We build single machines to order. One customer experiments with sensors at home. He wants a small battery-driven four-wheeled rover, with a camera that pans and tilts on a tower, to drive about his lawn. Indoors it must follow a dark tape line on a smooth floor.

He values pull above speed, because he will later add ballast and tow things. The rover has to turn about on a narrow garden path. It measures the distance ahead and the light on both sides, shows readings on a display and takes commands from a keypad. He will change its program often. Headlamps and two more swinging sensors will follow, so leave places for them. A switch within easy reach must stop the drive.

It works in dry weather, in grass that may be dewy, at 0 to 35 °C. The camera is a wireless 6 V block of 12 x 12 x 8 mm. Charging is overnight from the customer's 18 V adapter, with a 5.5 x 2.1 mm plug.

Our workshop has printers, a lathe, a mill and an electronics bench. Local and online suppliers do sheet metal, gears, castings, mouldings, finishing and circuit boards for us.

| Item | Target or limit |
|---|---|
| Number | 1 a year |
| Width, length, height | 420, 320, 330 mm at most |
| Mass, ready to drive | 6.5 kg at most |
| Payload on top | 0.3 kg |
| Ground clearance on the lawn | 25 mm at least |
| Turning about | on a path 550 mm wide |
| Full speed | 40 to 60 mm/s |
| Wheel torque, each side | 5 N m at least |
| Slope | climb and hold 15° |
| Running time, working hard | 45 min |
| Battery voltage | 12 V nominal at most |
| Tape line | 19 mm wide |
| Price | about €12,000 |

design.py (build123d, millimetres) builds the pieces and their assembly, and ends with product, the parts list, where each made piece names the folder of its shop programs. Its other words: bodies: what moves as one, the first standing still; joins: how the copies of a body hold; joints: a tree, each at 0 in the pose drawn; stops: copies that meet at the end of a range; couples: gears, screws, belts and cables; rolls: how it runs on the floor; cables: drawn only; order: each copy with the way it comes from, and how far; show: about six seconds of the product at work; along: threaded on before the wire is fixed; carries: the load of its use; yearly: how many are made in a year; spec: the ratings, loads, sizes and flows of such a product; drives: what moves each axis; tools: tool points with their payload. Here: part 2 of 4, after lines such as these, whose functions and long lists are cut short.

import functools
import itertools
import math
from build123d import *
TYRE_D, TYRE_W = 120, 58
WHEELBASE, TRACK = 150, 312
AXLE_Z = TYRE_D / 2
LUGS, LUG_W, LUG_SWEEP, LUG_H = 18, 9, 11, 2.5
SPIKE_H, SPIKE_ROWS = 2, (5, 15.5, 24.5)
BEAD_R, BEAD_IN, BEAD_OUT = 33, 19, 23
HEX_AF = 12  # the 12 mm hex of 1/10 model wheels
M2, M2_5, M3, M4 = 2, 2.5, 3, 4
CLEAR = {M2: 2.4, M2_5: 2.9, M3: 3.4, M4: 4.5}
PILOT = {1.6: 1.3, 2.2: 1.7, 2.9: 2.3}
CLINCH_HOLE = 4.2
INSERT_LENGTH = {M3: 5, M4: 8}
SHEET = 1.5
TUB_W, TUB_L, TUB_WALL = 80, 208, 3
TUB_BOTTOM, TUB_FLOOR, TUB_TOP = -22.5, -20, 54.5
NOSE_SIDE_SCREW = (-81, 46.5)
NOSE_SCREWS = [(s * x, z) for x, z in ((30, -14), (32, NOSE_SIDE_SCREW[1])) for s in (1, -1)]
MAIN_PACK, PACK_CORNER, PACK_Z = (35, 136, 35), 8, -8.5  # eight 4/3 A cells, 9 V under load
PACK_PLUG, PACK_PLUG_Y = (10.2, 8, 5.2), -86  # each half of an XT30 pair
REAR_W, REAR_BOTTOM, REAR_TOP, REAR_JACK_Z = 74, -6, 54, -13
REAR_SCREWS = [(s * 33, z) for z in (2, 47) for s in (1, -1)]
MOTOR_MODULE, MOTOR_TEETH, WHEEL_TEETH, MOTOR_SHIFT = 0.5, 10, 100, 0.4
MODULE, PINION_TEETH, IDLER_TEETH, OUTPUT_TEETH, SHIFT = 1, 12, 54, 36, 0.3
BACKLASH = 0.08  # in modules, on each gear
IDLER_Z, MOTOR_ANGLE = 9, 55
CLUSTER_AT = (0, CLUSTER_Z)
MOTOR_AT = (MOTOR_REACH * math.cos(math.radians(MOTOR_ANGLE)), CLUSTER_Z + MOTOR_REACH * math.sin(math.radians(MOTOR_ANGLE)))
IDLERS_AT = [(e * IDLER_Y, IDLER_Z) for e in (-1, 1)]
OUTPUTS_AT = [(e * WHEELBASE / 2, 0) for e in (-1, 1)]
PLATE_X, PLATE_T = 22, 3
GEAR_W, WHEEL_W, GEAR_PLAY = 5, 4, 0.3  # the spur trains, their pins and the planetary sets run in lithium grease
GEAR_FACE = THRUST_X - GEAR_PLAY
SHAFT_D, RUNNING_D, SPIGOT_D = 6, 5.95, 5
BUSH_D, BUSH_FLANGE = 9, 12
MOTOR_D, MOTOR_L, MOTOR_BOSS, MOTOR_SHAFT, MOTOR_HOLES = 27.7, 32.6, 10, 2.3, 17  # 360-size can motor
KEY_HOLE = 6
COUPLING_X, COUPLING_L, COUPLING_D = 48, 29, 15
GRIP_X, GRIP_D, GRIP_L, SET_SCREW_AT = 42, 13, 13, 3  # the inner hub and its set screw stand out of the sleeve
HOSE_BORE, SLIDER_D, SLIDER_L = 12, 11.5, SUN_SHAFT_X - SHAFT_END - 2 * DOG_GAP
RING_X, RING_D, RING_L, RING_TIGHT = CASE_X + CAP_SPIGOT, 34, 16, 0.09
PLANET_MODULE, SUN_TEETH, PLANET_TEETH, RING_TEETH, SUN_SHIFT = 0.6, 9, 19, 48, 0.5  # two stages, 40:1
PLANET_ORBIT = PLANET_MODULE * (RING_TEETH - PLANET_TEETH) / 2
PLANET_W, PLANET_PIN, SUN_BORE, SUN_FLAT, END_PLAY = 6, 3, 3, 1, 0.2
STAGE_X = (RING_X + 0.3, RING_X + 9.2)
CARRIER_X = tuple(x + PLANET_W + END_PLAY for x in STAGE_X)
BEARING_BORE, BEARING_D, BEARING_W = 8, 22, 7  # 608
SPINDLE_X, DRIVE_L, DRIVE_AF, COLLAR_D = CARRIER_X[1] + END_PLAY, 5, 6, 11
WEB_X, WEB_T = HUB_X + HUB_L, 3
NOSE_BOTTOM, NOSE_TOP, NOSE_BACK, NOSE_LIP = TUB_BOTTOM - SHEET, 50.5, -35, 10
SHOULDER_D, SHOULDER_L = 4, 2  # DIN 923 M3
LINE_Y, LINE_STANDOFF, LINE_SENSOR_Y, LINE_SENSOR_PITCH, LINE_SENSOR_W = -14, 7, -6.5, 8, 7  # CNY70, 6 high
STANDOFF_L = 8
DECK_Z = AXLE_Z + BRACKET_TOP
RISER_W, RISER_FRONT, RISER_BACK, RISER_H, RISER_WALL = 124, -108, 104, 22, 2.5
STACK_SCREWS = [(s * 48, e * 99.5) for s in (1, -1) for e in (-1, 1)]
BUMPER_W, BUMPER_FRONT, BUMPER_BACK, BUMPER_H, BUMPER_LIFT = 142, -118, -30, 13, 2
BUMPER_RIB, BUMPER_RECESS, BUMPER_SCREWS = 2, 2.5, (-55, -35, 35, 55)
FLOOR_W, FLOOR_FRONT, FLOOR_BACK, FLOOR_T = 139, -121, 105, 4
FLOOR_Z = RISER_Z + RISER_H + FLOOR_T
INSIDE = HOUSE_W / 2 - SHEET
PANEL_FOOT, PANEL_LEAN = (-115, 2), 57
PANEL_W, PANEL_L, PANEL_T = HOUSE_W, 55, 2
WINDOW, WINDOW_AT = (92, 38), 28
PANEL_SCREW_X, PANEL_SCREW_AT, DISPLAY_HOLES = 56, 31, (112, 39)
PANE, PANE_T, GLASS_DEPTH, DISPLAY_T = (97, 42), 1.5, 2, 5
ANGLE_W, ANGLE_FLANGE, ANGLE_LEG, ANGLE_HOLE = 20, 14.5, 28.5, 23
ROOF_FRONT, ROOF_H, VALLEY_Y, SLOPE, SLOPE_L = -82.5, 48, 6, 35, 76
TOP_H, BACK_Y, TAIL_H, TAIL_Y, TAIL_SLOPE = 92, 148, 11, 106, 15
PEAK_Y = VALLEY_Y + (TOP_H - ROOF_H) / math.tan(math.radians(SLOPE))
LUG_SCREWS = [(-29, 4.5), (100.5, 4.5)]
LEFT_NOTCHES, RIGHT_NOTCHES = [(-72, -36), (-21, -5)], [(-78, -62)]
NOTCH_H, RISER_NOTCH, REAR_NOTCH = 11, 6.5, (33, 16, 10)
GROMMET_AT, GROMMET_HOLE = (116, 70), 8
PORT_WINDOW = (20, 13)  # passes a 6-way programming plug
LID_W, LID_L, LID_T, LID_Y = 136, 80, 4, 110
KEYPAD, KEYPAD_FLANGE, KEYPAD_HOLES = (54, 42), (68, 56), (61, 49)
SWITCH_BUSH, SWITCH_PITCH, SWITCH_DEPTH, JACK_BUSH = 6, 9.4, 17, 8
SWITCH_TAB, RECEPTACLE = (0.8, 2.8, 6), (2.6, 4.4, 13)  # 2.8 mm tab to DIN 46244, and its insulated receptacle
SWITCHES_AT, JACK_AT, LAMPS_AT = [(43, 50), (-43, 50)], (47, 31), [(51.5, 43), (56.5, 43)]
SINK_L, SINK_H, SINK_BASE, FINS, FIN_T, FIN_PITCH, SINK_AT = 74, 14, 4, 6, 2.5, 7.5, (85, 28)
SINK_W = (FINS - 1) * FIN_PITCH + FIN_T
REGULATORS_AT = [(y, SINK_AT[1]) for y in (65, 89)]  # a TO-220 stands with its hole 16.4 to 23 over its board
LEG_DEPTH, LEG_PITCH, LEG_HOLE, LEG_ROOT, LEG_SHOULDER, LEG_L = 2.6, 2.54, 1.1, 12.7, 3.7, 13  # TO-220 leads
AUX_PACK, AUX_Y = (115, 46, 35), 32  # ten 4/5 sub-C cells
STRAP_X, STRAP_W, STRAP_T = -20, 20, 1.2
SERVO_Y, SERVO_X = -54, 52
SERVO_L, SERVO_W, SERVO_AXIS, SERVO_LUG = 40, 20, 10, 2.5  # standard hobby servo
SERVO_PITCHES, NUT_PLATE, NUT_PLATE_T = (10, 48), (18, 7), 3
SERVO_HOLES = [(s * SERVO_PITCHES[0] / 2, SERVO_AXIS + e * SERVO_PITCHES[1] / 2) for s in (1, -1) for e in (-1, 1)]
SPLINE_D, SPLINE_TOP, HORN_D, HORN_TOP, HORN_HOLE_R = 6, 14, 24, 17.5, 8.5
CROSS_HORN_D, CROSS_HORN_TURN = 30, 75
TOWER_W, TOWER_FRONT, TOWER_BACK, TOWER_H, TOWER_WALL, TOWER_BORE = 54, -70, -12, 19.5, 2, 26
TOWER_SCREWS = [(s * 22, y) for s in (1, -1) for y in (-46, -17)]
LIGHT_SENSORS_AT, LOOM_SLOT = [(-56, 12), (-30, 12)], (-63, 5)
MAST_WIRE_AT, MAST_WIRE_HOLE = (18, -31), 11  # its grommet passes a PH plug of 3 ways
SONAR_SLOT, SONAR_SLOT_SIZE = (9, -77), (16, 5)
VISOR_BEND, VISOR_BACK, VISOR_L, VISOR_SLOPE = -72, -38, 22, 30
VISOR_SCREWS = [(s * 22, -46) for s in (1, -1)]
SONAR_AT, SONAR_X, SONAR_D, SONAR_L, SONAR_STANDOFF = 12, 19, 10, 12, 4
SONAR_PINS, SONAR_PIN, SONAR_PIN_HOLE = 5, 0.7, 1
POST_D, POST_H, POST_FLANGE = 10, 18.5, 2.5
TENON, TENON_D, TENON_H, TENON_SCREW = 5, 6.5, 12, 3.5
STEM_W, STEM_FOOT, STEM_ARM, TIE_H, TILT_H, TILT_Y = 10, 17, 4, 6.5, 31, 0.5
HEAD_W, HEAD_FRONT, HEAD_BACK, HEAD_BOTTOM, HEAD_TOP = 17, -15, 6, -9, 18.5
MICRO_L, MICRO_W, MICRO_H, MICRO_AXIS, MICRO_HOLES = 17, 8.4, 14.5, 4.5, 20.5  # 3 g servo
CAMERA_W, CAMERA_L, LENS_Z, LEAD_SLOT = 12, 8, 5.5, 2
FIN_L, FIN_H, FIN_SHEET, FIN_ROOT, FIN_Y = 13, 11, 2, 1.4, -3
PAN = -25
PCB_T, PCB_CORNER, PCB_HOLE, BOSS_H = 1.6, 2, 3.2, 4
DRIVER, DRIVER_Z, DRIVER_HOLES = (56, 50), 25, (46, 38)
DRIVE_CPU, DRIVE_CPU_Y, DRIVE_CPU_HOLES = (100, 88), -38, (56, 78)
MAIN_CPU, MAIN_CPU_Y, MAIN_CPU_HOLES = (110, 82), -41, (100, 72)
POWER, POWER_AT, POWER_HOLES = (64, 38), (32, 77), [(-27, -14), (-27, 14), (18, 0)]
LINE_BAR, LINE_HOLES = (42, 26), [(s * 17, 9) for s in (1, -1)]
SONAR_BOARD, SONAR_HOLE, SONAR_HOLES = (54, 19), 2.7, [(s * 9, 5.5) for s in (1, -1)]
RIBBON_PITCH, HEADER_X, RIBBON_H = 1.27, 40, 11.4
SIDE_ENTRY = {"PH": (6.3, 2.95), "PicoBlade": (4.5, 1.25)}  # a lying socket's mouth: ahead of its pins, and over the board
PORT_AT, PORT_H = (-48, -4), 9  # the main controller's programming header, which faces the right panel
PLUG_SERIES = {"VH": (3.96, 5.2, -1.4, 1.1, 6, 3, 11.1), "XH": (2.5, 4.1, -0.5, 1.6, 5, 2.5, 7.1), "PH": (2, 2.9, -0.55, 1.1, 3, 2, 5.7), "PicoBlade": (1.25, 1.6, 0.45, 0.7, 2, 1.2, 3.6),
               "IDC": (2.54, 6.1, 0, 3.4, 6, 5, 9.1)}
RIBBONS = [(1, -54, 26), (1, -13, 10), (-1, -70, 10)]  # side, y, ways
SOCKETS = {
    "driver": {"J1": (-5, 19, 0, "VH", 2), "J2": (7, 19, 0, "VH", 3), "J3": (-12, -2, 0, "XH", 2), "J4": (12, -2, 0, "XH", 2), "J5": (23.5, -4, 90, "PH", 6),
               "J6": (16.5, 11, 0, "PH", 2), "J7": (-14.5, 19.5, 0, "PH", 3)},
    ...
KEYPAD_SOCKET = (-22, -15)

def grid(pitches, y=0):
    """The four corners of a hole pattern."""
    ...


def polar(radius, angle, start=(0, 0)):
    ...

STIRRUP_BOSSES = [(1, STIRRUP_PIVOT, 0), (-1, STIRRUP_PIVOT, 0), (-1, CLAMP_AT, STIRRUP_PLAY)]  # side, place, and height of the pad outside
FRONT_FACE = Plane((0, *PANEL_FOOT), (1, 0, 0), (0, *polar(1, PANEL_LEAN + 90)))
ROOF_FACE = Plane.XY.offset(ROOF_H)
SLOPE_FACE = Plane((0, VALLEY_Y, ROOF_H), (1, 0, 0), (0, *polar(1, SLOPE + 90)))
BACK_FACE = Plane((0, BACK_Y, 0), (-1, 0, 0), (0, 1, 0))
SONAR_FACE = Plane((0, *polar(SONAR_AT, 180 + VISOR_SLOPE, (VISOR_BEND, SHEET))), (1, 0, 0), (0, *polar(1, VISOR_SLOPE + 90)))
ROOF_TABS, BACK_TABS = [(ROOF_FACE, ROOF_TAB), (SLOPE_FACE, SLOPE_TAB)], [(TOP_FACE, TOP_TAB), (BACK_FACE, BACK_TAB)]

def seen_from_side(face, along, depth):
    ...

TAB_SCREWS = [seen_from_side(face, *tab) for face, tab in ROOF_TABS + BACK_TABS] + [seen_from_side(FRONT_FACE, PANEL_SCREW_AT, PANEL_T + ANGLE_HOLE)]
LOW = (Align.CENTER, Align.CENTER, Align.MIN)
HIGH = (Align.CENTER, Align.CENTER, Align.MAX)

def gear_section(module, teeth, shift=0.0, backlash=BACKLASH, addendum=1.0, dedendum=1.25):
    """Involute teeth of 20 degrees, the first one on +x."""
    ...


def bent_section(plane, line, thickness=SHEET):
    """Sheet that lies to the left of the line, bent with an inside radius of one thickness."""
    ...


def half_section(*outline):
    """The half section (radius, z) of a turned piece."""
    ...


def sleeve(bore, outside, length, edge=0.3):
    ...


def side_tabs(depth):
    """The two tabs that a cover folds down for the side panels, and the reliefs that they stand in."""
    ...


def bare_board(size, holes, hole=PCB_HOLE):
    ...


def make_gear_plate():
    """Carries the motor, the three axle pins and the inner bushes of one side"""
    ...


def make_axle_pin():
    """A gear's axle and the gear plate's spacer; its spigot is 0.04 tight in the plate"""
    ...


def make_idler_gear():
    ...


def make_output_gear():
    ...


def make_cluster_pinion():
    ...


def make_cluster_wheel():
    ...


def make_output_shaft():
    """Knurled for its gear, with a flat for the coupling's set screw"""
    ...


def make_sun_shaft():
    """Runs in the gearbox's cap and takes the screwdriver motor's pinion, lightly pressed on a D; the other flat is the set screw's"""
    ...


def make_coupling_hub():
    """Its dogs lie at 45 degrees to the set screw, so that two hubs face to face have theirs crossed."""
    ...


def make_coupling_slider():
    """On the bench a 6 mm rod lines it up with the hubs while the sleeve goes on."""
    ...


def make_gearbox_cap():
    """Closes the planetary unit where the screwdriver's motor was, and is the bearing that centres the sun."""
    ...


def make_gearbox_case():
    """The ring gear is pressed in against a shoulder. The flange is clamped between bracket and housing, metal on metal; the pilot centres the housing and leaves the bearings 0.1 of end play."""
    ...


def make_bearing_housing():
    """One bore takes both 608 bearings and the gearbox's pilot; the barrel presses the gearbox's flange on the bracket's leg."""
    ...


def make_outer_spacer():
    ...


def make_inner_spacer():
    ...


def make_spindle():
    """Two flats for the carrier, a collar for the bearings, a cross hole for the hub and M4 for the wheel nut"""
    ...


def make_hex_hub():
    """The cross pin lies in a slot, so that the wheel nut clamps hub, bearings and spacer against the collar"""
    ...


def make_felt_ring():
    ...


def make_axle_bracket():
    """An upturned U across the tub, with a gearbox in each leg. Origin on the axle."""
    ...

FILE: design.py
def make_bumper():
    """A black channel that wraps the riser's front."""
    with BuildPart() as bumper:
        with BuildSketch():
            with Locations((0, BUMPER_FRONT)):
                RectangleRounded(BUMPER_W, BUMPER_BACK - BUMPER_FRONT, 5, align=(Align.CENTER, Align.MIN))
        extrude(amount=BUMPER_H)
        fillet(bumper.edges().group_by(Axis.Z)[-1], 1)
        with BuildSketch(Plane.XY.offset(BUMPER_RIB)):
            with Locations((0, (BUMPER_FRONT + BUMPER_BACK) / 2)):
                Rectangle(BUMPER_W + 2, BUMPER_BACK - BUMPER_FRONT + 2)
                RectangleRounded(BUMPER_W - 2 * BUMPER_RECESS, BUMPER_BACK - BUMPER_FRONT - 2 * BUMPER_RECESS, 5 - BUMPER_RECESS, mode=Mode.SUBTRACT)
        extrude(amount=BUMPER_H - 2 * BUMPER_RIB, mode=Mode.SUBTRACT)
        with BuildSketch():
            with Locations((0, RISER_FRONT)):
                RectangleRounded(RISER_W + 0.6, RISER_BACK - RISER_FRONT, 3, align=(Align.CENTER, Align.MIN))
        extrude(amount=BUMPER_H, mode=Mode.SUBTRACT)
        with Locations(*[Plane.XZ * Pos(x, BUMPER_H / 2, -BUMPER_FRONT) for x in BUMPER_SCREWS]):
            Hole(CLEAR[M3] / 2, RISER_FRONT - BUMPER_FRONT)
    return bumper.part


# Housing
POWER_SCREWS = [(POWER_AT[0] + x, POWER_AT[1] + y) for x, y in POWER_HOLES]
FLOOR_BOSSES = grid(MAIN_CPU_HOLES, MAIN_CPU_Y) + POWER_SCREWS
STACK_SINK = 1.6


def make_housing_floor():
    """Its rounded rim is the orange lip round the housing's foot. What stands on it is"""
    with BuildPart() as floor:
        with BuildSketch():
            with Locations((0, FLOOR_FRONT)):
                RectangleRounded(FLOOR_W, FLOOR_BACK - FLOOR_FRONT, 4, align=(Align.CENTER, Align.MIN))
        extrude(amount=-FLOOR_T)
        fillet(floor.edges().group_by(Axis.Z)[-1], 2)
        chamfer(floor.edges().group_by(Axis.Z)[0], 1)
        with BuildSketch():
            with Locations(*FLOOR_BOSSES):
                Circle(3.5)
        extrude(amount=BOSS_H)
        with BuildSketch():
            with Locations((0, AUX_Y)):
                RectangleRounded(AUX_PACK[0] + 4.6, AUX_PACK[1] + 4.6, 3)
                Rectangle(AUX_PACK[0] + 0.6, AUX_PACK[1] + 0.6, mode=Mode.SUBTRACT)
                Rectangle(AUX_PACK[0] - 30, AUX_PACK[1] + 6, mode=Mode.SUBTRACT)
        extrude(amount=8)
        for s in (1, -1):
            with Locations(*[(s * (INSIDE - 3.75), y) for y, z in LUG_SCREWS]):
                Box(7.5, 8, 2 * LUG_SCREWS[0][1], align=LOW)
            with Locations(*[Plane((s * INSIDE, y, z), z_dir=(s, 0, 0)) for y, z in LUG_SCREWS]):
                Hole((M3 + 1) / 2, 6)
        with Locations(*[(x, y, BOSS_H) for x, y in FLOOR_BOSSES]):
            Hole(PILOT[2.9] / 2)
        with Locations(*STACK_SCREWS):
            CounterBoreHole(CLEAR[M3] / 2, 3, STACK_SINK)
        with BuildSketch():
            with Locations((STRAP_X, AUX_Y)):
                with GridLocations(0, AUX_PACK[1] + 2, 1, 2):
                    Rectangle(STRAP_W + 1, 2)
        extrude(amount=-FLOOR_T, mode=Mode.SUBTRACT)
    return floor.part


def side_outline(notches):
    """The wedge of a side panel (y, height), with its screw holes and the notches for the ribbons."""
    y, z = seen_from_side(FRONT_FACE, 0, PANEL_T)
    edge = lambda height: (y + (height - z) / math.tan(math.radians(PANEL_LEAN)), height)
    with BuildSketch() as outline:
        Polygon(edge(0), (BACK_Y - TAIL_H / math.tan(math.radians(TAIL_SLOPE)), 0), (BACK_Y, TAIL_H), (BACK_Y, TOP_H), (PEAK_Y, TOP_H), (VALLEY_Y, ROOF_H), edge(ROOF_H), align=None)
        fillet(outline.vertices(), 1)
        for start, end in notches:
            with Locations(((start + end) / 2, 0)):
                RectangleRounded(end - start, 2 * NOTCH_H, 2, mode=Mode.SUBTRACT)
        with Locations(*TAB_SCREWS, *LUG_SCREWS):
            Circle(CLEAR[M3] / 2, mode=Mode.SUBTRACT)
    return outline.sketch


def make_left_panel():
    with BuildPart() as panel:
        extrude(side_outline(LEFT_NOTCHES), amount=SHEET)
        with Locations(*REGULATORS_AT):
            Hole(CLEAR[M3] / 2)
        with Locations(GROMMET_AT):
            Hole(GROMMET_HOLE / 2)
    return panel.part


def make_right_panel():
    with BuildPart() as panel:
        extrude(side_outline(RIGHT_NOTCHES), amount=SHEET)
        with BuildSketch():  # before the programming header
            with Locations((MAIN_CPU_Y + PORT_AT[1], BOSS_H + PCB_T + PORT_H / 2)):
                RectangleRounded(*PORT_WINDOW, 2)
        extrude(amount=SHEET, mode=Mode.SUBTRACT)
    return panel.part


def make_front_panel():
    """Origin in the middle of the lower outer edge."""
    with BuildPart() as panel:
        with BuildSketch():
            RectangleRounded(PANEL_W, PANEL_L, 1, align=(Align.CENTER, Align.MIN))
            with Locations((0, WINDOW_AT)):
                RectangleRounded(*WINDOW, 0.5, mode=Mode.SUBTRACT)
        extrude(amount=-PANEL_T)
        with Locations(*grid(DISPLAY_HOLES, WINDOW_AT)):
            Hole(CLEAR[M2_5] / 2)
        with Locations((PANEL_SCREW_X, PANEL_SCREW_AT), (-PANEL_SCREW_X, PANEL_SCREW_AT)):
            Hole(CLEAR[M3] / 2)
    return panel.part


def make_window_pane():
    with BuildPart() as pane:
        with BuildSketch():
            RectangleRounded(*PANE, 1)
        extrude(amount=PANE_T)
    return pane.part


def make_panel_angle():
    """Ties the front panel to a side panel. Origin on its outer corner"""
    with BuildPart() as angle:
        extrude(bent_section(Plane.XZ, [(0, -ANGLE_LEG), (0, 0), (-ANGLE_FLANGE, 0)]), amount=ANGLE_W / 2, both=True)
        fillet(angle.edges().filter_by(Axis.X).group_by(Axis.Z)[0], 6)
        fillet(angle.edges().filter_by(Axis.Z).group_by(Axis.X)[0], 2)
        with Locations((PANEL_SCREW_X - INSIDE, 0), Plane.YZ * Pos(0, -ANGLE_HOLE)):
            Hole(CLINCH_HOLE / 2, SHEET)
    return angle.part


SERVOS_AT = [(x, SERVO_Y) for x in (0, SERVO_X, -SERVO_X)]
COVER_HALF = INSIDE - 0.2


def make_roof():
    """The flat roof with its three servos, and the slope with the switches."""
    with BuildPart() as roof:
        extrude(bent_section(Plane.YZ, [polar(SLOPE_L, SLOPE, (VALLEY_Y, ROOF_H)), (VALLEY_Y, ROOF_H), (ROOF_FRONT, ROOF_H)]), amount=COVER_HALF, both=True)
        for face, (along, depth) in ROOF_TABS:
            reliefs, tabs = side_tabs(depth)
            with Locations(face * Pos(0, along)):
                add(reliefs, mode=Mode.SUBTRACT)
                add(tabs)
        with BuildSketch(ROOF_FACE):
            with Locations(*SERVOS_AT):
                with Locations((0, SERVO_AXIS)):
                    RectangleRounded(SERVO_W + 0.4, SERVO_L + 0.6, 1)
                with Locations(*SERVO_HOLES):
                    Circle(CLEAR[M3] / 2)
            with Locations(*TOWER_SCREWS):
                Circle(CLEAR[M3] / 2)
            with Locations(MAST_WIRE_AT):
                Circle(MAST_WIRE_HOLE / 2)
            with Locations(SONAR_SLOT):
                SlotOverall(*SONAR_SLOT_SIZE)
        extrude(amount=-SHEET, mode=Mode.SUBTRACT)
        with BuildSketch(SLOPE_FACE):
            with Locations(*SWITCHES_AT):
                Circle(SWITCH_BUSH / 2 + 0.1)
            with Locations(JACK_AT):
                Circle(JACK_BUSH / 2 + 0.1)
            with Locations(*LAMPS_AT):
                Circle(1.55)
        extrude(amount=-SHEET, mode=Mode.SUBTRACT)
    return roof.part


def make_nut_plate():
    """Takes the two screws of a servo's lug under the roof, where no spanner has room"""
    with BuildPart() as plate:
        with BuildSketch():
            RectangleRounded(*NUT_PLATE, 2)
        extrude(amount=NUT_PLATE_T)
        with GridLocations(SERVO_PITCHES[0], 0, 2, 1):
            Hole(M3 / 2)
    return plate.part


def keypad_cutout():
    with BuildSketch() as cutout:
        RectangleRounded(KEYPAD[0] + 0.6, KEYPAD[1] + 0.6, 3)
        with Locations(*grid(KEYPAD_HOLES)):
            Circle(CLEAR[M3] / 2)
    return cutout.sketch


def make_back_shell():
    tail = (TAIL_Y, TAIL_H - (BACK_Y - TAIL_Y) * math.tan(math.radians(TAIL_SLOPE)))
    with BuildPart() as shell:
        extrude(bent_section(Plane.YZ, [tail, (BACK_Y, TAIL_H), (BACK_Y, TOP_H), (PEAK_Y + 1, TOP_H)]), amount=COVER_HALF, both=True)
        for face, (along, depth) in BACK_TABS:
            reliefs, tabs = side_tabs(depth)
            with Locations(face * Pos(0, along)):
                add(reliefs, mode=Mode.SUBTRACT)
                add(tabs)
        extrude(Pos(0, LID_Y, TOP_H) * keypad_cutout(), amount=-SHEET, mode=Mode.SUBTRACT)
        with BuildSketch(BACK_FACE):  # vents
            with Locations((0, TOP_H * 0.6)):
                with GridLocations(10, 0, 9, 1):
                    SlotOverall(36, 3, rotation=90)
        extrude(amount=-SHEET, mode=Mode.SUBTRACT)
    return shell.part


def make_lid():
    with BuildPart() as lid:
        with BuildSketch():
            RectangleRounded(LID_W, LID_L, 3)
        extrude(amount=LID_T)
        extrude(keypad_cutout(), amount=LID_T, mode=Mode.SUBTRACT)
    return lid.part


SINK_HOLES = [(y - SINK_AT[0], z - SINK_AT[1]) for y, z in REGULATORS_AT]


def make_heat_sink():
    with BuildPart() as sink:
        Box(SINK_L, SINK_W, SINK_H, align=LOW)
        with BuildSketch(Plane.XY.offset(SINK_BASE)):
            with GridLocations(0, FIN_PITCH, 1, FINS - 1):
                Rectangle(SINK_L, FIN_PITCH - FIN_T)
        extrude(amount=SINK_H, mode=Mode.SUBTRACT)
        with Locations(*SINK_HOLES):
            Hole(M3 / 2)
    return sink.part


# Tower
def make_tower_base():
    """The pale box over the pan servo, with four light sensors in its sides."""
    with BuildPart() as base:
        with BuildSketch():
            with Locations((0, TOWER_FRONT)):
                RectangleRounded(TOWER_W, TOWER_BACK - TOWER_FRONT, 3, align=(Align.CENTER, Align.MIN))
        extrude(amount=TOWER_H)
        chamfer(base.edges().group_by(Axis.Z)[-1], 0.5)
        with BuildSketch():
            with Locations((0, TOWER_FRONT + TOWER_WALL)):
                RectangleRounded(TOWER_W - 2 * TOWER_WALL, TOWER_BACK - TOWER_FRONT - 2 * TOWER_WALL, 1, align=(Align.CENTER, Align.MIN))
            with Locations(*TOWER_SCREWS):
                Rectangle(7, 7, mode=Mode.SUBTRACT)
        extrude(amount=TOWER_H - TOWER_WALL, mode=Mode.SUBTRACT)
        with Locations((0, TOWER_FRONT)):  # clears the servo's lug
            Box(SERVO_W + 1, 4 * TOWER_WALL, 6, align=LOW, mode=Mode.SUBTRACT)
        with Locations((TOWER_W / 2, LOOM_SLOT[0])):
            Box(4 * TOWER_WALL, 7, LOOM_SLOT[1] + 3, align=LOW, mode=Mode.SUBTRACT)
        with Locations((0, SERVO_Y)):
            Hole(TOWER_BORE / 2)
        with Locations(MAST_WIRE_AT):
            Hole(MAST_WIRE_HOLE / 2 - 0.5)
        with Locations(*TOWER_SCREWS):
            Hole(PILOT[2.9] / 2, 9)
        with Locations(*[(x, y, TOWER_H) for x, y in VISOR_SCREWS]):
            Hole(PILOT[2.9] / 2, 9)
        with Locations(*[Plane.YZ * Pos(at) for at in LIGHT_SENSORS_AT]):
            Hole(2.7)
    return base.part


def make_sonar_visor():
    """The orange plate that holds the sonar at a slant."""
    with BuildPart() as visor:
        extrude(bent_section(Plane.YZ, [(VISOR_BACK, SHEET), (VISOR_BEND, SHEET), polar(VISOR_L, 180 + VISOR_SLOPE, (VISOR_BEND, SHEET))]), amount=TOWER_W / 2, both=True)
        ends = visor.edges().filter_by(lambda e: abs(e.length - SHEET) < 0.01 and e.geom_type == GeomType.LINE).sort_by(Axis.Y)
        fillet([*ends[:2], *ends[-2:]], 2)
        with Locations((0, SERVO_Y, SHEET)):
            Hole(TOWER_BORE / 2, SHEET)
        with Locations(*[(x, y, SHEET) for x, y in VISOR_SCREWS]):
            Hole(CLEAR[M3] / 2, SHEET)
        with BuildSketch(SONAR_FACE):
            with GridLocations(2 * SONAR_X, 0, 2, 1):
                Circle(SONAR_D / 2 + 0.2)
            with Locations(SOCKETS["sonar"]["J1"][:2]):
                RectangleRounded(14, 5, 1)
            with Locations(*SONAR_HOLES):
                Circle(CLINCH_HOLE / 2)
        extrude(amount=-SHEET, mode=Mode.SUBTRACT)
    return visor.part


POST_L = POST_H + TENON_H
POST_OUTLINE = [(0, 0), (HORN_D / 2, 0), (HORN_D / 2, POST_FLANGE), (POST_D / 2 + 1, POST_FLANGE), (POST_D / 2, POST_FLANGE + 1), (POST_D / 2, POST_H), (TENON_D / 2, POST_H),
                (TENON_D / 2, POST_L - 1), (TENON_D / 2 - 1, POST_L), (0, POST_L)]


def make_mast_post():
    with BuildPart() as post:
        revolve(half_section(*POST_OUTLINE), Axis.Z)
        with BuildSketch(Plane.XY.offset(POST_H)):
            Circle(POST_D / 2)
            Rectangle(TENON, TENON, mode=Mode.SUBTRACT)
        extrude(amount=TENON_H, mode=Mode.SUBTRACT)
        with PolarLocations(HORN_HOLE_R, 2):
            Hole(CLEAR[M2] / 2)
        with Locations(Plane.YZ * Pos(0, POST_H + TENON_SCREW)):
            Hole(M2 / 2)
    return post.part


def horn_outline(plane, play=0.0):
    """The single arm of the tilt servo's horn, pointing down."""
    with BuildSketch(plane) as arm:
        Circle(3.2 + play)
        with Locations((0, -5)):
            SlotOverall(12 + 2 * play, 4 + 2 * play, rotation=90)
    return arm.sketch


ARM_X, HORN_SINK = STEM_W / 2 - STEM_ARM, 1.5


def make_mast_stem():
    """A socket for the post, and an arm in which the tilt servo's horn is keyed."""
    with BuildPart() as stem:
        with BuildSketch():
            RectangleRounded(STEM_W, STEM_W, 0.5)
        extrude(amount=STEM_FOOT)
        with BuildSketch(Plane.YZ.offset(ARM_X)):
            Polygon((-STEM_W / 2, 0), (STEM_W / 2, 0), (STEM_W / 2, STEM_FOOT), (TILT_Y + 6, TILT_H - 6), (TILT_Y + 6, TILT_H), (TILT_Y - 6, TILT_H), (-STEM_W / 2, STEM_FOOT), align=None)
            with Locations((TILT_Y, TILT_H)):
                Circle(6)
        extrude(amount=STEM_ARM)
        Box(TENON + 0.4, TENON + 0.4, TENON_H + 0.5, align=LOW, mode=Mode.SUBTRACT)
        extrude(horn_outline(Plane((ARM_X, TILT_Y, TILT_H), (0, 1, 0), (1, 0, 0)), 0.2), amount=HORN_SINK, mode=Mode.SUBTRACT)
        with Locations(Plane.YZ * Pos(TILT_Y, TILT_H)):
            Hole(CLEAR[M2] / 2)
        with Locations(Plane((-STEM_W / 2, 0, TENON_SCREW), z_dir=(-1, 0, 0))):
            Hole(CLEAR[M2] / 2, STEM_W / 2)
    return stem.part


MICRO_TOP, MICRO_LUG = -0.5, -4.5
MICRO_SCREWS = [MICRO_AXIS + e * MICRO_HOLES / 2 for e in (-1, 1)]


def make_camera_head():
    """Holds the camera and its own tilt servo. Origin on the tilt axis, in the face beside the stem."""
    with BuildPart() as head:
        with BuildSketch(Plane.YZ) as flank:
            Polygon((HEAD_FRONT + 6, HEAD_BOTTOM), (HEAD_BACK, HEAD_BOTTOM), (HEAD_BACK, HEAD_TOP), (HEAD_FRONT + 3, HEAD_TOP), (HEAD_FRONT, HEAD_TOP - 3), (HEAD_FRONT, HEAD_BOTTOM + 5), align=None)
            fillet(flank.vertices(), 2)
        extrude(amount=-HEAD_W)
        chamfer(head.edges().group_by(Axis.X)[0], 0.5)
        for length, depth in ((MICRO_L + 0.4, MICRO_TOP - MICRO_H - 0.3), (MICRO_HOLES + 3.9, MICRO_LUG)):
            with BuildSketch(Plane.YZ):
                with Locations((0, MICRO_AXIS)):
                    Rectangle(MICRO_W + 0.4, length)
            extrude(amount=depth, mode=Mode.SUBTRACT)
        with Locations(*[Plane.YZ * Pos(0, z) for z in MICRO_SCREWS]):
            Hole(PILOT[1.6] / 2, 10)
        with BuildSketch(Plane.XZ.offset(-HEAD_FRONT)):
            with Locations((-HEAD_W / 2, LENS_Z)):
                Rectangle(CAMERA_W + 0.4, CAMERA_W + 0.4)
        extrude(amount=-CAMERA_L, mode=Mode.SUBTRACT)
        with Locations((-HEAD_W / 2, FIN_Y - 2, HEAD_TOP)):
            Box(FIN_SHEET + 0.4, 6.5, FIN_ROOT, align=HIGH, mode=Mode.SUBTRACT)
        with Locations((-HEAD_W / 2, HEAD_FRONT, HEAD_BOTTOM)):
            Box(LEAD_SLOT, CAMERA_L, LENS_Z - HEAD_BOTTOM, align=(Align.CENTER, Align.MIN, Align.MIN), mode=Mode.SUBTRACT)
        Box(HEAD_W - 3, HEAD_BACK, LEAD_SLOT, align=(Align.MAX, Align.MIN, Align.CENTER), mode=Mode.SUBTRACT)
    return head.part


def make_head_fin():
    with BuildPart() as fin:
        with BuildSketch() as outline:
            Polygon((-5, -FIN_ROOT), (1, -FIN_ROOT), (1, 0), (FIN_L / 2, 0), (FIN_L / 2, 2), (-FIN_L / 2 - 1, FIN_H + 1), (-FIN_L / 2, 0), (-5, 0), align=None)
            fillet(outline.vertices().group_by(Axis.Y)[-1], 0.6)
        extrude(amount=FIN_SHEET / 2, both=True)
    return fin.part


# Boards
def make_driver_board():
    return bare_board(DRIVER, grid(DRIVER_HOLES))


def make_drive_controller():
    return bare_board(DRIVE_CPU, grid(DRIVE_CPU_HOLES))


def make_main_controller():
    return bare_board(MAIN_CPU, grid(MAIN_CPU_HOLES))


LEGS_AT = [(INSIDE - LEG_DEPTH - POWER_AT[0], y - POWER_AT[1]) for y, z in REGULATORS_AT]


def make_regulator_board():
    with BuildPart() as board:
        add(bare_board(POWER, POWER_HOLES))
        with Locations(*LEGS_AT):
            with GridLocations(0, LEG_PITCH, 1, 3):
                Hole(LEG_HOLE / 2)
    return board.part


def make_line_bar():
    return bare_board(LINE_BAR, LINE_HOLES)


def make_sonar_board():
    with BuildPart() as board:
        add(bare_board(SONAR_BOARD, SONAR_HOLES, SONAR_HOLE))
        with GridLocations(2 * SONAR_X, SONAR_PINS, 2, 2):
            Hole(SONAR_PIN_HOLE / 2)
    return board.part


# Bought: wheels
def make_tyre():
    """Staggered chevron lugs with three spikes each. Origin in its middle."""
    top, half = TYRE_D / 2 - SPIKE_H, TYRE_W / 2
    crown = lambda w: top - 2 * (w / 25) ** 2
    with BuildPart() as lug:
        with BuildSketch(Plane.XZ):
            Polygon(*[(crown(w), w) for w in (0, 10, 20)], (crown(26.5), 26.5), (top - 4.5, half - 0.5), (top - 9, half - 0.5), (top - 9, 26), (top - 5.5, 23), (top - 4, 0), align=None)
        revolve(axis=Axis.Z)
        with BuildSketch(Plane.YZ):
            Polygon((-LUG_W / 2, 0), (LUG_W / 2, 0), (LUG_W / 2 - LUG_SWEEP, half), (-LUG_W / 2 - LUG_SWEEP, half), align=None)
        extrude(amount=TYRE_D, dir=(1, 0, 0), mode=Mode.INTERSECT)
        for w in SPIKE_ROWS:
            turn = -math.degrees(math.asin(LUG_SWEEP * w / half / crown(w)))
            with Locations(Plane((*polar(crown(w) - 1, turn), w), z_dir=(*polar(1, turn), 0))):
                Cone(2, 1.2, SPIKE_H + 1, align=LOW)
    with BuildPart() as tyre:
        with BuildSketch(Plane.XZ):
            with BuildLine():
                ThreePointArc(*[(crown(w) - LUG_H, w) for w in (-24, 0, 24)])
                Line((top - 6.5, -BEAD_IN - 2), (top - 6.5, BEAD_IN + 2))
                for s in (1, -1):
                    Line((crown(24) - LUG_H, s * 24), (top - 7, s * 27))
                    ThreePointArc((top - 7, s * 27), (top - 14, s * half), (BEAD_R + 4, s * 26))
                    Polyline(*[(r, s * w) for r, w in ((BEAD_R + 4, 26), (BEAD_R + 3.2, BEAD_OUT), (BEAD_R, BEAD_OUT), (BEAD_R, BEAD_IN), (BEAD_R + 4, BEAD_IN), (top - 15, 26), (top - 10, 25), (top - 6.5, BEAD_IN + 2))])
            make_face()
        revolve(axis=Axis.Z)
        with PolarLocations(0, LUGS, 5):
            add([lug.part, Rot(0, 0, 180 / LUGS) * lug.part.mirror(Plane.XY)])
    return tyre.part


def make_tyre_foam():
    with BuildPart() as foam:
        revolve(half_section(*[(r, z - BEAD_IN) for r, z in sleeve(2 * BEAD_R, TYRE_D - 17, 2 * BEAD_IN, 1)]), Axis.Z)
    return foam.part


def make_rim():
    """Origin in the tyre's middle; the hex opens toward -z"""
    web, lip = WEB_X - TRACK / 2, BEAD_OUT + 2
    with BuildPart() as rim:
        revolve(half_section((BEAD_R - 2, -lip), (BEAD_R + 3, -lip), (BEAD_R + 3, -BEAD_OUT), (BEAD_R, -BEAD_OUT), (BEAD_R, BEAD_OUT), (BEAD_R + 3, BEAD_OUT), (BEAD_R + 3, lip), (BEAD_R - 2, lip),
                             (BEAD_R - 3, web + 13), (12, web + WEB_T), (M4 / 2 + 0.1, web + WEB_T), (M4 / 2 + 0.1, web), (7.5, web), (7.5, web - 7), (10, web - 7), (12, web), (BEAD_R - 2, web + 10)), Axis.Z)
        with Locations((0, 0, web)):
            Cylinder(8, 7, align=HIGH)
        with BuildSketch(Plane.XY.offset(web)):
            RegularPolygon(HEX_AF / 2 + 0.03, 6, major_radius=False)
        extrude(amount=-7, mode=Mode.SUBTRACT)
        with PolarLocations(21, 6):
            Hole(5)
    return rim.part


# Bought: planetary gear set of a cordless screwdriver
def make_ring_gear():
    with BuildPart() as ring:
        Cylinder(RING_D / 2, RING_L, align=LOW)
        extrude(gear_section(PLANET_MODULE, RING_TEETH, 0, -BACKLASH, 1.25, 0.8), amount=RING_L, mode=Mode.SUBTRACT)
    return ring.part


def make_planet():
    with BuildPart() as planet:
        extrude(gear_section(PLANET_MODULE, PLANET_TEETH), amount=PLANET_W)
        Hole(PLANET_PIN / 2 + 0.03)
    return planet.part


def make_sun_pinion():
    with BuildPart() as sun:
        extrude(gear_section(PLANET_MODULE, SUN_TEETH, SUN_SHIFT, addendum=0.85), amount=PLANET_W)
        with BuildSketch():
            Circle(SUN_BORE / 2)
            with Locations((0, -SUN_FLAT)):
                Rectangle(SUN_BORE, 1, align=(Align.CENTER, Align.MAX), mode=Mode.SUBTRACT)
        extrude(amount=PLANET_W, mode=Mode.SUBTRACT)
    return sun.part


def carrier(thickness):
    with BuildPart() as disc:
        Cylinder(12.5, thickness, align=LOW)
        with PolarLocations(PLANET_ORBIT, 3):
            Cylinder(PLANET_PIN / 2, PLANET_W, align=HIGH)
    return disc.part


def make_first_carrier():
    with BuildPart() as first:
        add(carrier(STAGE_X[1] - CARRIER_X[0] - END_PLAY))
        extrude(gear_section(PLANET_MODULE, SUN_TEETH, SUN_SHIFT, addendum=0.85), amount=CARRIER_X[1] - CARRIER_X[0] - END_PLAY)
    return first.part


def make_second_carrier():
    with BuildPart() as second:
        add(carrier(DRIVE_L + END_PLAY))
        with BuildSketch():
            Circle(BEARING_BORE / 2)
            Rectangle(BEARING_BORE, DRIVE_AF, mode=Mode.INTERSECT)
        extrude(amount=DRIVE_L + END_PLAY, mode=Mode.SUBTRACT)
    return second.part


# Bought: motors, servos and electrics
def make_motor_case():
    with BuildPart() as motor:
        Cylinder(MOTOR_D / 2, MOTOR_L, align=HIGH)
        fillet(motor.edges().group_by(Axis.Z)[-1], 1)
        Cylinder(MOTOR_BOSS / 2 - 0.05, 2.5, align=LOW)
        with Locations((0, 0, -MOTOR_L)):
            Cylinder(MOTOR_BOSS / 2, 2, align=HIGH)
            with PolarLocations(10, 2, -MOTOR_ANGLE):
                Box(0.5, 2.8, 4, align=HIGH)
        with Locations((0, 0, 2.5)):
            Hole(MOTOR_SHAFT / 2 + 0.03, MOTOR_L + 2.5)
        with PolarLocations(MOTOR_HOLES / 2, 2, 90):
            Cylinder(M2_5 / 2, 4, align=HIGH, mode=Mode.SUBTRACT)
        with Locations((0, 0, -17)):
            Cylinder(9.2, 20.4, mode=Mode.SUBTRACT)
    return motor.part


def make_motor_rotor():
    with BuildPart() as rotor:
        with Locations((0, 0, 10)):
            Cylinder(MOTOR_SHAFT / 2, MOTOR_L + 9.5, align=HIGH)
        with Locations((0, 0, -17)):
            Cylinder(8.8, 20)
    return rotor.part


def make_motor_pinion():
    with BuildPart() as pinion:
        extrude(gear_section(MOTOR_MODULE, MOTOR_TEETH, MOTOR_SHIFT), amount=WHEEL_W + 0.5)
        Hole((MOTOR_SHAFT - 0.03) / 2)
    return pinion.part


def make_servo_case():
    """Origin on the spline, under the lugs."""
    with BuildPart() as servo:
        with BuildSketch(Plane.XY.offset(-26.5)):
            with Locations((0, SERVO_AXIS)):
                RectangleRounded(SERVO_W, SERVO_L, 1.5)
        extrude(amount=36)
        chamfer(servo.edges().group_by(Axis.Z)[-1], 1)
        with BuildSketch():
            with Locations((0, SERVO_AXIS)):
                RectangleRounded(SERVO_W - 2, SERVO_L + 14, 1.5)
            with Locations(*SERVO_HOLES):
                Circle(CLEAR[M3] / 2, mode=Mode.SUBTRACT)
        extrude(amount=SERVO_LUG)
        with BuildSketch():
            Circle(6.5)
            with Locations((0, 9)):
                Circle(4.5)
        extrude(amount=11)
        with Locations((0, 0, 11)):
            Hole(SPLINE_D / 2 + 0.03, 8)
    return servo.part


def spline_section(plane, d=SPLINE_D, teeth=25):
    with BuildSketch(plane) as spline:
        Polygon(*[polar(d / 2 - 0.3 * (k % 2), k * 180 / teeth) for k in range(2 * teeth)], align=None)
    return spline.sketch


def make_servo_output():
    with BuildPart() as output:
        with Locations((0, 0, 3)):
            Cylinder(SPLINE_D / 2, 8, align=LOW)
        extrude(spline_section(Plane.XY.offset(11)), amount=SPLINE_TOP - 11)
        with Locations((0, 0, SPLINE_TOP)):
            Hole(M3 / 2, 6)
    return output.part


HORN_T = 2.5


def servo_horn(plan, hole):
    with BuildPart() as horn:
        extrude(Pos(0, 0, HORN_TOP) * plan, amount=-HORN_T)
        with Locations((0, 0, 11.3)):
            Cylinder(4.5, HORN_TOP - 11.3, align=LOW)
        extrude(spline_section(Plane.XY.offset(11)), amount=SPLINE_TOP - 11, mode=Mode.SUBTRACT)
        with Locations((0, 0, HORN_TOP)):
            CounterBoreHole(1.6, 3, 2.3)
        with PolarLocations(HORN_HOLE_R, 4):
            Hole(hole / 2)
    return horn.part


def make_disc_horn():
    with BuildSketch() as plan:
        Circle(HORN_D / 2)
    return servo_horn(plan.sketch, M2)


def make_cross_horn():
    with BuildSketch() as plan:
        SlotOverall(CROSS_HORN_D, 5)
        SlotOverall(CROSS_HORN_D, 5, rotation=90)
    return servo_horn(plan.sketch, PILOT[2.2])

def make_tilt_servo_case():
    """In the head's coordinates"""
    with BuildPart() as servo:
        with BuildSketch(Plane.YZ.offset(MICRO_TOP)):
            with Locations((0, MICRO_AXIS)):
                Rectangle(MICRO_W, MICRO_L)
        extrude(amount=-MICRO_H)
        with BuildSketch(Plane.YZ.offset(MICRO_LUG)):
            with Locations((0, MICRO_AXIS)):
                Rectangle(MICRO_W, MICRO_HOLES + 3.5)
            with Locations(*[(0, z) for z in MICRO_SCREWS]):
                Circle(0.9, mode=Mode.SUBTRACT)
        extrude(amount=1)
        with Locations(Plane.YZ):
            Hole(2.03, 6)
    return servo.part


MICRO_SPLINE, MICRO_END = (4, 20), ARM_X + HORN_SINK - 0.8


def make_tilt_servo_output():
    with BuildPart() as output:
        with Locations(Plane.YZ.offset(MICRO_TOP)):
            Cylinder(MICRO_SPLINE[0] / 2, 5.5, align=HIGH)
        extrude(spline_section(Plane.YZ.offset(MICRO_TOP), *MICRO_SPLINE), amount=MICRO_END - MICRO_TOP)
        with Locations(Plane.YZ.offset(MICRO_END)):
            Hole(M2 / 2, 4)
    return output.part


def make_tilt_horn():
    with BuildPart() as horn:
        extrude(horn_outline(Plane.YZ), amount=ARM_X + HORN_SINK)
        extrude(spline_section(Plane.YZ, *MICRO_SPLINE), amount=MICRO_END, mode=Mode.SUBTRACT)
        with Locations(Plane.YZ):
            Hole(M2 / 2 + 0.1)
    return horn.part


def make_camera():
    """The lens looks along +z."""
    with BuildPart() as camera:
        Box(CAMERA_W, CAMERA_W, CAMERA_L, align=HIGH)
    return camera.part


def make_camera_lens():
    with BuildPart() as lens:
        revolve(half_section((0, 0), (3.5, 0), (3.5, 3.5), (3, 4), (2.2, 4), (1.5, 2.5), (0, 2.5)), Axis.Z)
    return lens.part


def make_display():
    """Origin on the front panel's back; four tapped pillars carry it."""
    with BuildPart() as display:
        with Locations((0, 0, -GLASS_DEPTH)):
            Box(PANE[0], PANE[1] - 2, DISPLAY_T, align=HIGH)
        with Locations((0, 0, -GLASS_DEPTH - DISPLAY_T)):
            Box(DISPLAY_HOLES[0] + 7, DISPLAY_HOLES[1] + 6, PCB_T, align=HIGH)
        with Locations(*grid(DISPLAY_HOLES)):
            Cylinder(2.5, GLASS_DEPTH + DISPLAY_T, align=HIGH)
            Hole(M2_5 / 2, 6)
    return display.part


def make_keypad():
    """Origin on its flange's top"""
    with BuildPart() as keypad:
        with BuildSketch():
            RectangleRounded(*KEYPAD_FLANGE, 3)
            with Locations(*grid(KEYPAD_HOLES)):
                Circle(M3 / 2, mode=Mode.SUBTRACT)
        extrude(amount=-5)
        with BuildSketch():
            RectangleRounded(*KEYPAD, 3)
        extrude(amount=SHEET + LID_T)
        with BuildSketch(Plane.XY.offset(SHEET + LID_T)):
            with GridLocations(12.5, 12.5, 4, 3):
                RectangleRounded(9, 9, 1.5)
        extrude(amount=2)
        # its own socket, of the PH series
        pitch, width, offset, overhang, depth, _, socket = PLUG_SERIES["PH"]
        with Locations((KEYPAD_SOCKET[0], KEYPAD_SOCKET[1] - offset, -5 - socket)):
            Box(6 * pitch + 4, width + 1.6, socket, align=LOW)
            Box(6 * pitch + 2 * overhang + 0.1, width + 0.1, depth, align=LOW, mode=Mode.SUBTRACT)
    return keypad.part


def battery_pack(size):
    with BuildPart() as pack:
        Box(*size, align=LOW)
        fillet(pack.edges().filter_by(Axis.Y if size[1] > size[0] else Axis.Z), PACK_CORNER)
    return pack.part


def make_pack_strap():
    with BuildPart() as strap:
        with BuildSketch(Plane.YZ):
            with Locations((0, (AUX_PACK[2] - FLOOR_T) / 2)):
                RectangleRounded(AUX_PACK[1] + 2 * STRAP_T, AUX_PACK[2] + FLOOR_T + 2 * STRAP_T, STRAP_T)
                Rectangle(AUX_PACK[1], AUX_PACK[2] + FLOOR_T, mode=Mode.SUBTRACT)
        extrude(amount=STRAP_W / 2, both=True)
    return strap.part


def make_regulator():
    """TO-220; origin at the hole, on the back of the tab"""
    with BuildPart() as regulator:
        with BuildSketch():
            with Locations((0, -5)):
                Rectangle(10, 15.4)
            Circle(1.8, mode=Mode.SUBTRACT)
        extrude(amount=1.3)
        with Locations((0, -8.1)):
            Box(10, 9.2, 4.5, align=LOW)
        with Locations((0, -LEG_ROOT, LEG_DEPTH)):
            with GridLocations(LEG_PITCH, 0, 3, 1):
                for width, length in ((1.3, LEG_SHOULDER), (0.8, LEG_L)):
                    Box(width, length, 0.5, align=(Align.CENTER, Align.MAX, Align.CENTER))
    return regulator.part


def make_transducer():
    with BuildPart() as can:
        revolve(half_section((0, 0), (SONAR_D / 2, 0), (SONAR_D / 2, SONAR_L - 0.4), (SONAR_D / 2 - 0.4, SONAR_L), (SONAR_D / 2 - 1.2, SONAR_L), (SONAR_D / 2 - 1.2, SONAR_L - 0.8), (0, SONAR_L - 0.8)), Axis.Z)
        with GridLocations(0, SONAR_PINS, 1, 2):
            Cylinder(SONAR_PIN / 2, PCB_T + 1, align=HIGH)
    return can.part


def make_toggle_switch(tabs):
    with BuildPart() as switch:
        with Locations((0, 0, -SHEET)):
            Box(13, 8, 10, align=HIGH)
            with GridLocations(SWITCH_PITCH / (tabs - 1), 0, tabs, 1):
                Box(*SWITCH_TAB[:2], SWITCH_DEPTH, align=HIGH)
            Cylinder(SWITCH_BUSH / 2, 5 + SHEET, align=LOW)
        revolve(half_section((0, 0), (1.1, 0), (1.65, 13.4), (1.3, 14.3), (0.6, 14.75), (0, 14.75)), Axis.Z)
    return switch.part


def make_tab_receptacle():
    """Origin on the tab's tip"""
    with BuildPart() as receptacle:
        with BuildSketch(Plane.XY.offset(SWITCH_TAB[2])):
            RectangleRounded(*RECEPTACLE[:2], 1)
        extrude(amount=-RECEPTACLE[2])
        Box(*SWITCH_TAB, align=LOW, mode=Mode.SUBTRACT)
    return receptacle.part


def make_pack_plug(male):
    """One half of an XT30 pair. Origin under the joint; the plug is toward -y"""
    with BuildPart() as half:
        with BuildSketch(Plane.XZ):
            RectangleRounded(PACK_PLUG[0], PACK_PLUG[2], 1, align=(Align.CENTER, Align.MIN))
        extrude(amount=PACK_PLUG[1] if male else -PACK_PLUG[1] - 5)
        with BuildSketch(Plane.XZ):
            with Locations((0, PACK_PLUG[2] / 2)):
                SlotOverall(PACK_PLUG[0] - 1.6, PACK_PLUG[2] - 1.6)
        extrude(amount=-5, mode=Mode.ADD if male else Mode.SUBTRACT)
    return half.part


def make_charge_jack():
    with BuildPart() as jack:
        revolve(half_section((0, -13), (3.25, -13), (3.25, -8), (4, -8), (4, 0), (5, 0), (5, 2), (2.8, 2), (2.8, -7), (1, -7), (1, 0), (0, 0)), Axis.Z)
    return jack.part


def make_led():
    with BuildPart() as led:
        Cylinder(1.9, 1, align=LOW)
        Cylinder(1.5, 5.2, align=LOW)
        fillet(led.edges().group_by(Axis.Z)[-1], 1.4)
        Box(3, 0.5, 4, align=HIGH)
    return led.part


def make_light_sensor():
    with BuildPart() as sensor:
        Cylinder(2.55, TOWER_WALL, align=HIGH)
        with GridLocations(3, 0, 2, 1):
            Cylinder(0.25, TOWER_WALL + 3, align=HIGH)
    return sensor.part


@functools.cache
def plug(series, ways):
    """JST VH, XH and PH, Molex PicoBlade and DIN 41651 ribbon plugs. Origin in the socket's mouth"""
    pitch, width, offset, overhang, depth, high, socket = PLUG_SERIES[series]
    rows = 2 if series == "IDC" else 1
    length = (ways // rows - 1) * pitch + 2 * overhang
    with BuildPart() as body:
        with Locations((0, offset)):
            Box(length, width, depth, align=HIGH)
            chamfer(body.edges().group_by(Axis.Z)[0], 0.2)
            Box(length + 1.4, width + 0.6, high, align=LOW)
        with Locations((0, 0, -depth)):
            with GridLocations(pitch, pitch, ways // rows, rows):
                Cylinder(min(0.28 * pitch, 0.8), depth + (high if rows == 1 else 0), align=LOW, mode=Mode.SUBTRACT)
        if rows == 2:
            with Locations((0, 0, RIBBON_H - socket)):
                Box(ways * RIBBON_PITCH + 0.2, 2 * width, RIBBON_PITCH + 0.1, mode=Mode.SUBTRACT)
    return body.part


def make_cable_tie():
    """Round the stem's foot and the wires behind it."""
    with BuildPart() as tie:
        with BuildSketch():
            with Locations((0, 1)):
                RectangleRounded(STEM_W + 1.2, STEM_W + 3.2, 1.1)
                RectangleRounded(STEM_W, STEM_W + 2, 0.5, mode=Mode.SUBTRACT)
        extrude(amount=1.6)
    return tie.part


def grommet(length, width, wall=SHEET):
    """For a round hole or a slot; its lips and its lining are 1 thick."""
    with BuildPart() as part:
        for grow, top, bottom, mode in ((2, 1, 0, Mode.ADD), (0, 0, -wall, Mode.ADD), (2, -wall, -wall - 1, Mode.ADD), (-2, 1, -wall - 1, Mode.SUBTRACT)):
            with BuildSketch(Plane.XY.offset(top)):
                if length > width:
                    SlotOverall(length + grow, width + grow)
                else:
                    Circle((width + grow) / 2)
            extrude(amount=bottom - top, mode=mode)
    return part.part


# Bought: fasteners and bearings
HEADS = {"ISO7380": {M2_5: (4.7, 1.4), M3: (5.7, 1.65), M4: (7.6, 2.2)}, "ISO7045": {M2: (4, 1.6), M3: (5.6, 2.4)},
         "ISO4762": {M3: (5.5, 3)}, "TAPPING": {1.6: (3, 1.33), 2.2: (4.2, 1.83), 2.9: (5.5, 2.41)}}


def screw(standard, d, length):
    across, high = HEADS[standard][d]
    point = 0.8 * d if standard == "TAPPING" else 0.12 * d
    rim = {"ISO7380": 0.15, "ISO4762": 0.9}.get(standard, 0.45) * high
    crown = {"ISO7380": 0.5, "ISO4762": 0.9}.get(standard, 0.6) * across / 2
    with BuildPart() as bolt:
        with BuildSketch(Plane.XZ):
            with BuildLine():
                Polyline((crown, high), (0, high), (0, -length), (max(d / 2 - point, 0.1 * d), -length), (d / 2, point - length), (d / 2, 0), (across / 2, 0), (across / 2, rim))
                SagittaArc((crown, high), (across / 2, rim), 0.12 * (across / 2 - crown))
            make_face()
        revolve(axis=Axis.Z)
        with BuildSketch(Plane.XY.offset(high)):
            if standard.startswith(("ISO7380", "ISO4762")):
                RegularPolygon(d * (0.42 if standard == "ISO4762" else 0.33), 6, major_radius=False)
            else:
                Rectangle(0.5 * across, 0.22 * d)
                Rectangle(0.22 * d, 0.5 * across)
        extrude(amount=-0.55 * high, mode=Mode.SUBTRACT)
    return bolt.part


def make_pivot_screw():
    """DIN 923 M3. Origin where its shoulder seats"""
    with BuildPart() as bolt:
        revolve(half_section((0, -4.5), (1.2, -4.5), (M3 / 2, -4.2), (M3 / 2, 0), (SHOULDER_D / 2, 0), (SHOULDER_D / 2, SHOULDER_L), (3.5, SHOULDER_L), (3.5, SHOULDER_L + 1.4), (3.1, SHOULDER_L + 1.8),
                             (0, SHOULDER_L + 1.8)), Axis.Z)
        with Locations((0, 0, SHOULDER_L + 1.8)):
            Box(0.8, 7, 0.9, align=HIGH, mode=Mode.SUBTRACT)
    return bolt.part


def make_thumb_screw():
    """DIN 464 M3 x 6"""
    with BuildPart() as bolt:
        revolve(half_section((0, -6), (1.2, -6), (M3 / 2, -5.7), (M3 / 2, 0), (3, 0), (3, 5), (5.7, 5), (6, 5.3), (6, 7.2), (5.7, 7.5), (0, 7.5)), Axis.Z)
    return bolt.part


def set_screw(d, length):
    with BuildPart() as grub:
        Cylinder(d / 2, length, align=HIGH)
        chamfer(grub.edges().group_by(Axis.Z)[0], 0.12 * d)
        with BuildSketch():
            RegularPolygon(d / 4, 6, major_radius=False)
        extrude(amount=-2, mode=Mode.SUBTRACT)
    return grub.part


def ring(bore, *steps):
    """A bush, washer, insert or bearing ring; each step is (outside, from, to)."""
    with BuildPart() as part:
        for outside, start, end in steps:
            with Locations((0, 0, start)):
                Cylinder(outside / 2, end - start, align=LOW)
        if bore:
            Hole(bore / 2)
    return part.part


def nut(d, flats, high, collar=0):
    with BuildPart() as part:
        with BuildSketch():
            RegularPolygon(flats / 2, 6, major_radius=False)
        extrude(amount=high)
        if collar:
            with Locations((0, 0, high)):
                Cone(0.47 * flats, 0.4 * flats, collar, align=LOW)
        Hole(d / 2)
    return part.part


# Where things stand
FLIP = Rot(180, 0, 0)
CHASSIS, HOUSE = Pos(0, 0, AXLE_Z), Pos(0, 0, FLOOR_Z)
TURNS = [Rot(0, 0, 0), Rot(0, 0, 180)]
SIDES = [turn * CHASSIS * Plane.YZ.location for turn in TURNS]  # left, right: z points outward
AXLES = [side * Pos(at) for side in SIDES for at in OUTPUTS_AT]  # front left, rear left, rear right, front right
NOSE, TAIL = [turn * CHASSIS * Plane.XZ.offset(TUB_L / 2).location for turn in TURNS]
FLANKS = [lambda y, z, x, s=s: Plane((s * x, y, z), (0, s, 0), (s, 0, 0)).location for s in (1, -1)]
FRONT, SLOPED = HOUSE * FRONT_FACE.location, HOUSE * SLOPE_FACE.location
ROOF = HOUSE * ROOF_FACE.location
ANGLES = [FRONT * Pos(0, PANEL_SCREW_AT, -PANEL_T) * turn * Pos(INSIDE, 0) for turn in TURNS]
SERVOS = [ROOF * Pos(at) for at in SERVOS_AT]
SPLINES = [servo * Rot(0, 0, turn) for servo, turn in zip(SERVOS, (PAN, 0, CROSS_HORN_TURN))]
POST = SPLINES[0] * Pos(0, 0, HORN_TOP)
STEM = POST * Pos(0, 0, POST_H)
HEAD = STEM * Pos(0, TILT_Y, TILT_H)
LENS = HEAD * Plane((-HEAD_W / 2, HEAD_FRONT, LENS_Z), (1, 0, 0), (0, -1, 0)).location
VISOR = ROOF * Pos(0, 0, TOWER_H)
KEYS = HOUSE * Pos(0, LID_Y, TOP_H)
BOARDS = {
    "driver": TAIL * Pos(0, DRIVER_Z, SHEET - STANDOFF_L) * Rot(0, 180, 0),
    "drive cpu": Pos(0, DRIVE_CPU_Y, DECK_Z + STANDOFF_L),
    "main cpu": HOUSE * Pos(0, MAIN_CPU_Y, BOSS_H),
    "power": HOUSE * Pos(*POWER_AT, BOSS_H),
    "line": CHASSIS * Pos(0, LINE_Y, NOSE_BOTTOM + LINE_STANDOFF + PCB_T) * FLIP,
    "sonar": VISOR * SONAR_FACE.location * Pos(0, 0, -SONAR_STANDOFF - PCB_T),
}


def plug_seat(board, x, y, turn, series, ways):
    """The mouth of a socket."""
    place, (series, *lying) = BOARDS[board] * Pos(x, y, PCB_T) * Rot(0, 0, turn), series.split()
    if lying:
        return board, series, ways, place * Pos(0, -SIDE_ENTRY[series][0], SIDE_ENTRY[series][1]) * Rot(90, 0, 0)
    return board, series, ways, place * Pos(0, 0, PLUG_SERIES[series][-1])


PLUGS = {(board, name): plug_seat(board, *socket) for board, sockets in SOCKETS.items() for name, socket in sockets.items()}
PLUGS |= {(board, f"J{n}"): plug_seat(board, side * HEADER_X, y - middle, 90, "IDC", ways)
          for board, middle in (("drive cpu", DRIVE_CPU_Y), ("main cpu", MAIN_CPU_Y)) for n, (side, y, ways) in enumerate(RIBBONS, 1)}
PLUGS["keypad", "J1"] = "keypad", "PH", 7, KEYS * Pos(*KEYPAD_SOCKET, -SHEET - 5) * FLIP * Pos(0, 0, PLUG_SERIES["PH"][-1])


def seats(*kind):
    return [place for _, series, ways, place in PLUGS.values() if (series, ways) == kind]


def meshed(at, teeth, other_at, other_teeth, other_turn):
    """The turn at which a gear's teeth lie in the gaps of another's."""
    toward = math.degrees(math.atan2(at[1] - other_at[1], at[0] - other_at[0]))
    return toward + 180 + 180 / teeth - (other_turn - toward) * other_teeth / teeth


IDLER_TURNS = [meshed(at, IDLER_TEETH, CLUSTER_AT, PINION_TEETH, 0) for at in IDLERS_AT]
OUTPUT_TURNS = [meshed(at, OUTPUT_TEETH, idler, IDLER_TEETH, turn) for at, idler, turn in zip(OUTPUTS_AT, IDLERS_AT, IDLER_TURNS)]
MOTOR_TURN = meshed(MOTOR_AT, MOTOR_TEETH, CLUSTER_AT, WHEEL_TEETH, 0)
MOTORS = [side * Pos(*MOTOR_AT, PLATE_X) * Rot(0, 0, MOTOR_ANGLE) for side in SIDES]
PLANETS = [axle * Pos(*polar(PLANET_ORBIT, a), x) * Rot(0, 0, a * (1 - RING_TEETH / PLANET_TEETH)) for axle in AXLES for x in STAGE_X for a in (0, 120, 240)]
COVER_INSERTS = [*[NOSE * Pos(at) for at in NOSE_SCREWS], *[CHASSIS * flank(*NOSE_SIDE_SCREW, TUB_W / 2) for flank in FLANKS], *[TAIL * Pos(at) for at in REAR_SCREWS]]
STIRRUP_INSERTS = [CHASSIS * FLANKS[s < 0](*at, TUB_W / 2 + pad) for s, at, pad in STIRRUP_BOSSES]
GRIPS = [axle * end for axle in AXLES for end in (Pos(0, 0, GRIP_X), Pos(0, 0, COUPLING_X + COUPLING_L) * Rot(0, 180, 0))]
PACK_JOINT = CHASSIS * Pos(0, PACK_PLUG_Y, TUB_FLOOR)
SWITCH_PINS = [[SLOPED * Pos(*at, -SHEET - SWITCH_DEPTH) * Pos(s * SWITCH_PITCH / 2, 0) for s in tabs] for at, tabs in zip(SWITCHES_AT, ((1, -1), (1, 0, -1)))]
JACKS = [(SLOPED * Pos(JACK_AT), SHEET), (TAIL * Pos(0, REAR_JACK_Z), TUB_WALL)]


def gear_at(side, at, turn):
    """Teeth toward the tub's wall, hub toward the gear plate."""
    return side * Pos(*at, GEAR_FACE) * Rot(0, 0, turn) * FLIP


def along(x):
    return [axle * Pos(0, 0, x) for axle in AXLES]


if __name__ == "__main__":
    axle_pin, idler, output_gear, output_shaft = make_axle_pin(), make_idler_gear(), make_output_gear(), make_output_shaft()
    gear_plate, cluster_pinion, cluster_wheel = make_gear_plate(), make_cluster_pinion(), make_cluster_wheel()
    motor_case, motor_rotor, motor_pinion = make_motor_case(), make_motor_rotor(), make_motor_pinion()
    coupling_hub, slider, sun_shaft, cap, case, ring_gear = make_coupling_hub(), make_coupling_slider(), make_sun_shaft(), make_gearbox_cap(), make_gearbox_case(), make_ring_gear()
    sun, planet, first_carrier, second_carrier = make_sun_pinion(), make_planet(), make_first_carrier(), make_second_carrier()
    housing, outer_spacer, inner_spacer, spindle, hub, felt = make_bearing_housing(), make_outer_spacer(), make_inner_spacer(), make_spindle(), make_hex_hub(), make_felt_ring()
    tyre, foam, rim, bracket, angle = make_tyre(), make_tyre_foam(), make_rim(), make_axle_bracket(), make_panel_angle()
    servo_case, servo_output, disc_horn = make_servo_case(), make_servo_output(), make_disc_horn()
    jack, regulator, transducer, led, light_sensor = make_charge_jack(), make_regulator(), make_transducer(), make_led(), make_light_sensor()
    jack_nut, nut_plate, pivot_screw, receptacle = nut(JACK_BUSH, 11, 2), make_nut_plate(), make_pivot_screw(), make_tab_receptacle()
    blanking_plug, line_standoff = ring(0, (KEY_HOLE + 3, 0, 1), (KEY_HOLE, -TUB_WALL, 0), (KEY_HOLE + 1, -TUB_WALL - 0.8, -TUB_WALL)), ring(M3, (CLINCH_HOLE, 0, LINE_STANDOFF))
    bush, hose = ring(SHAFT_D, (BUSH_D, -PLATE_T, 0), (BUSH_FLANGE, 0, 1)), ring(HOSE_BORE, (COUPLING_D, 0, COUPLING_L))
    inner_ring, outer_ring = ring(BEARING_BORE, (12.5, 0, BEARING_W)), ring(13.1, (BEARING_D, 0, BEARING_W))
    insert_m3, insert_m4 = [ring(d, (d + 1, -INSERT_LENGTH[d], 0)) for d in (M3, M4)]
    clinch, standoff = ring(M3, (CLINCH_HOLE, -0.9, 0), (6.3, 0, 1.5)), ring(M3, (CLINCH_HOLE, 0, STANDOFF_L))
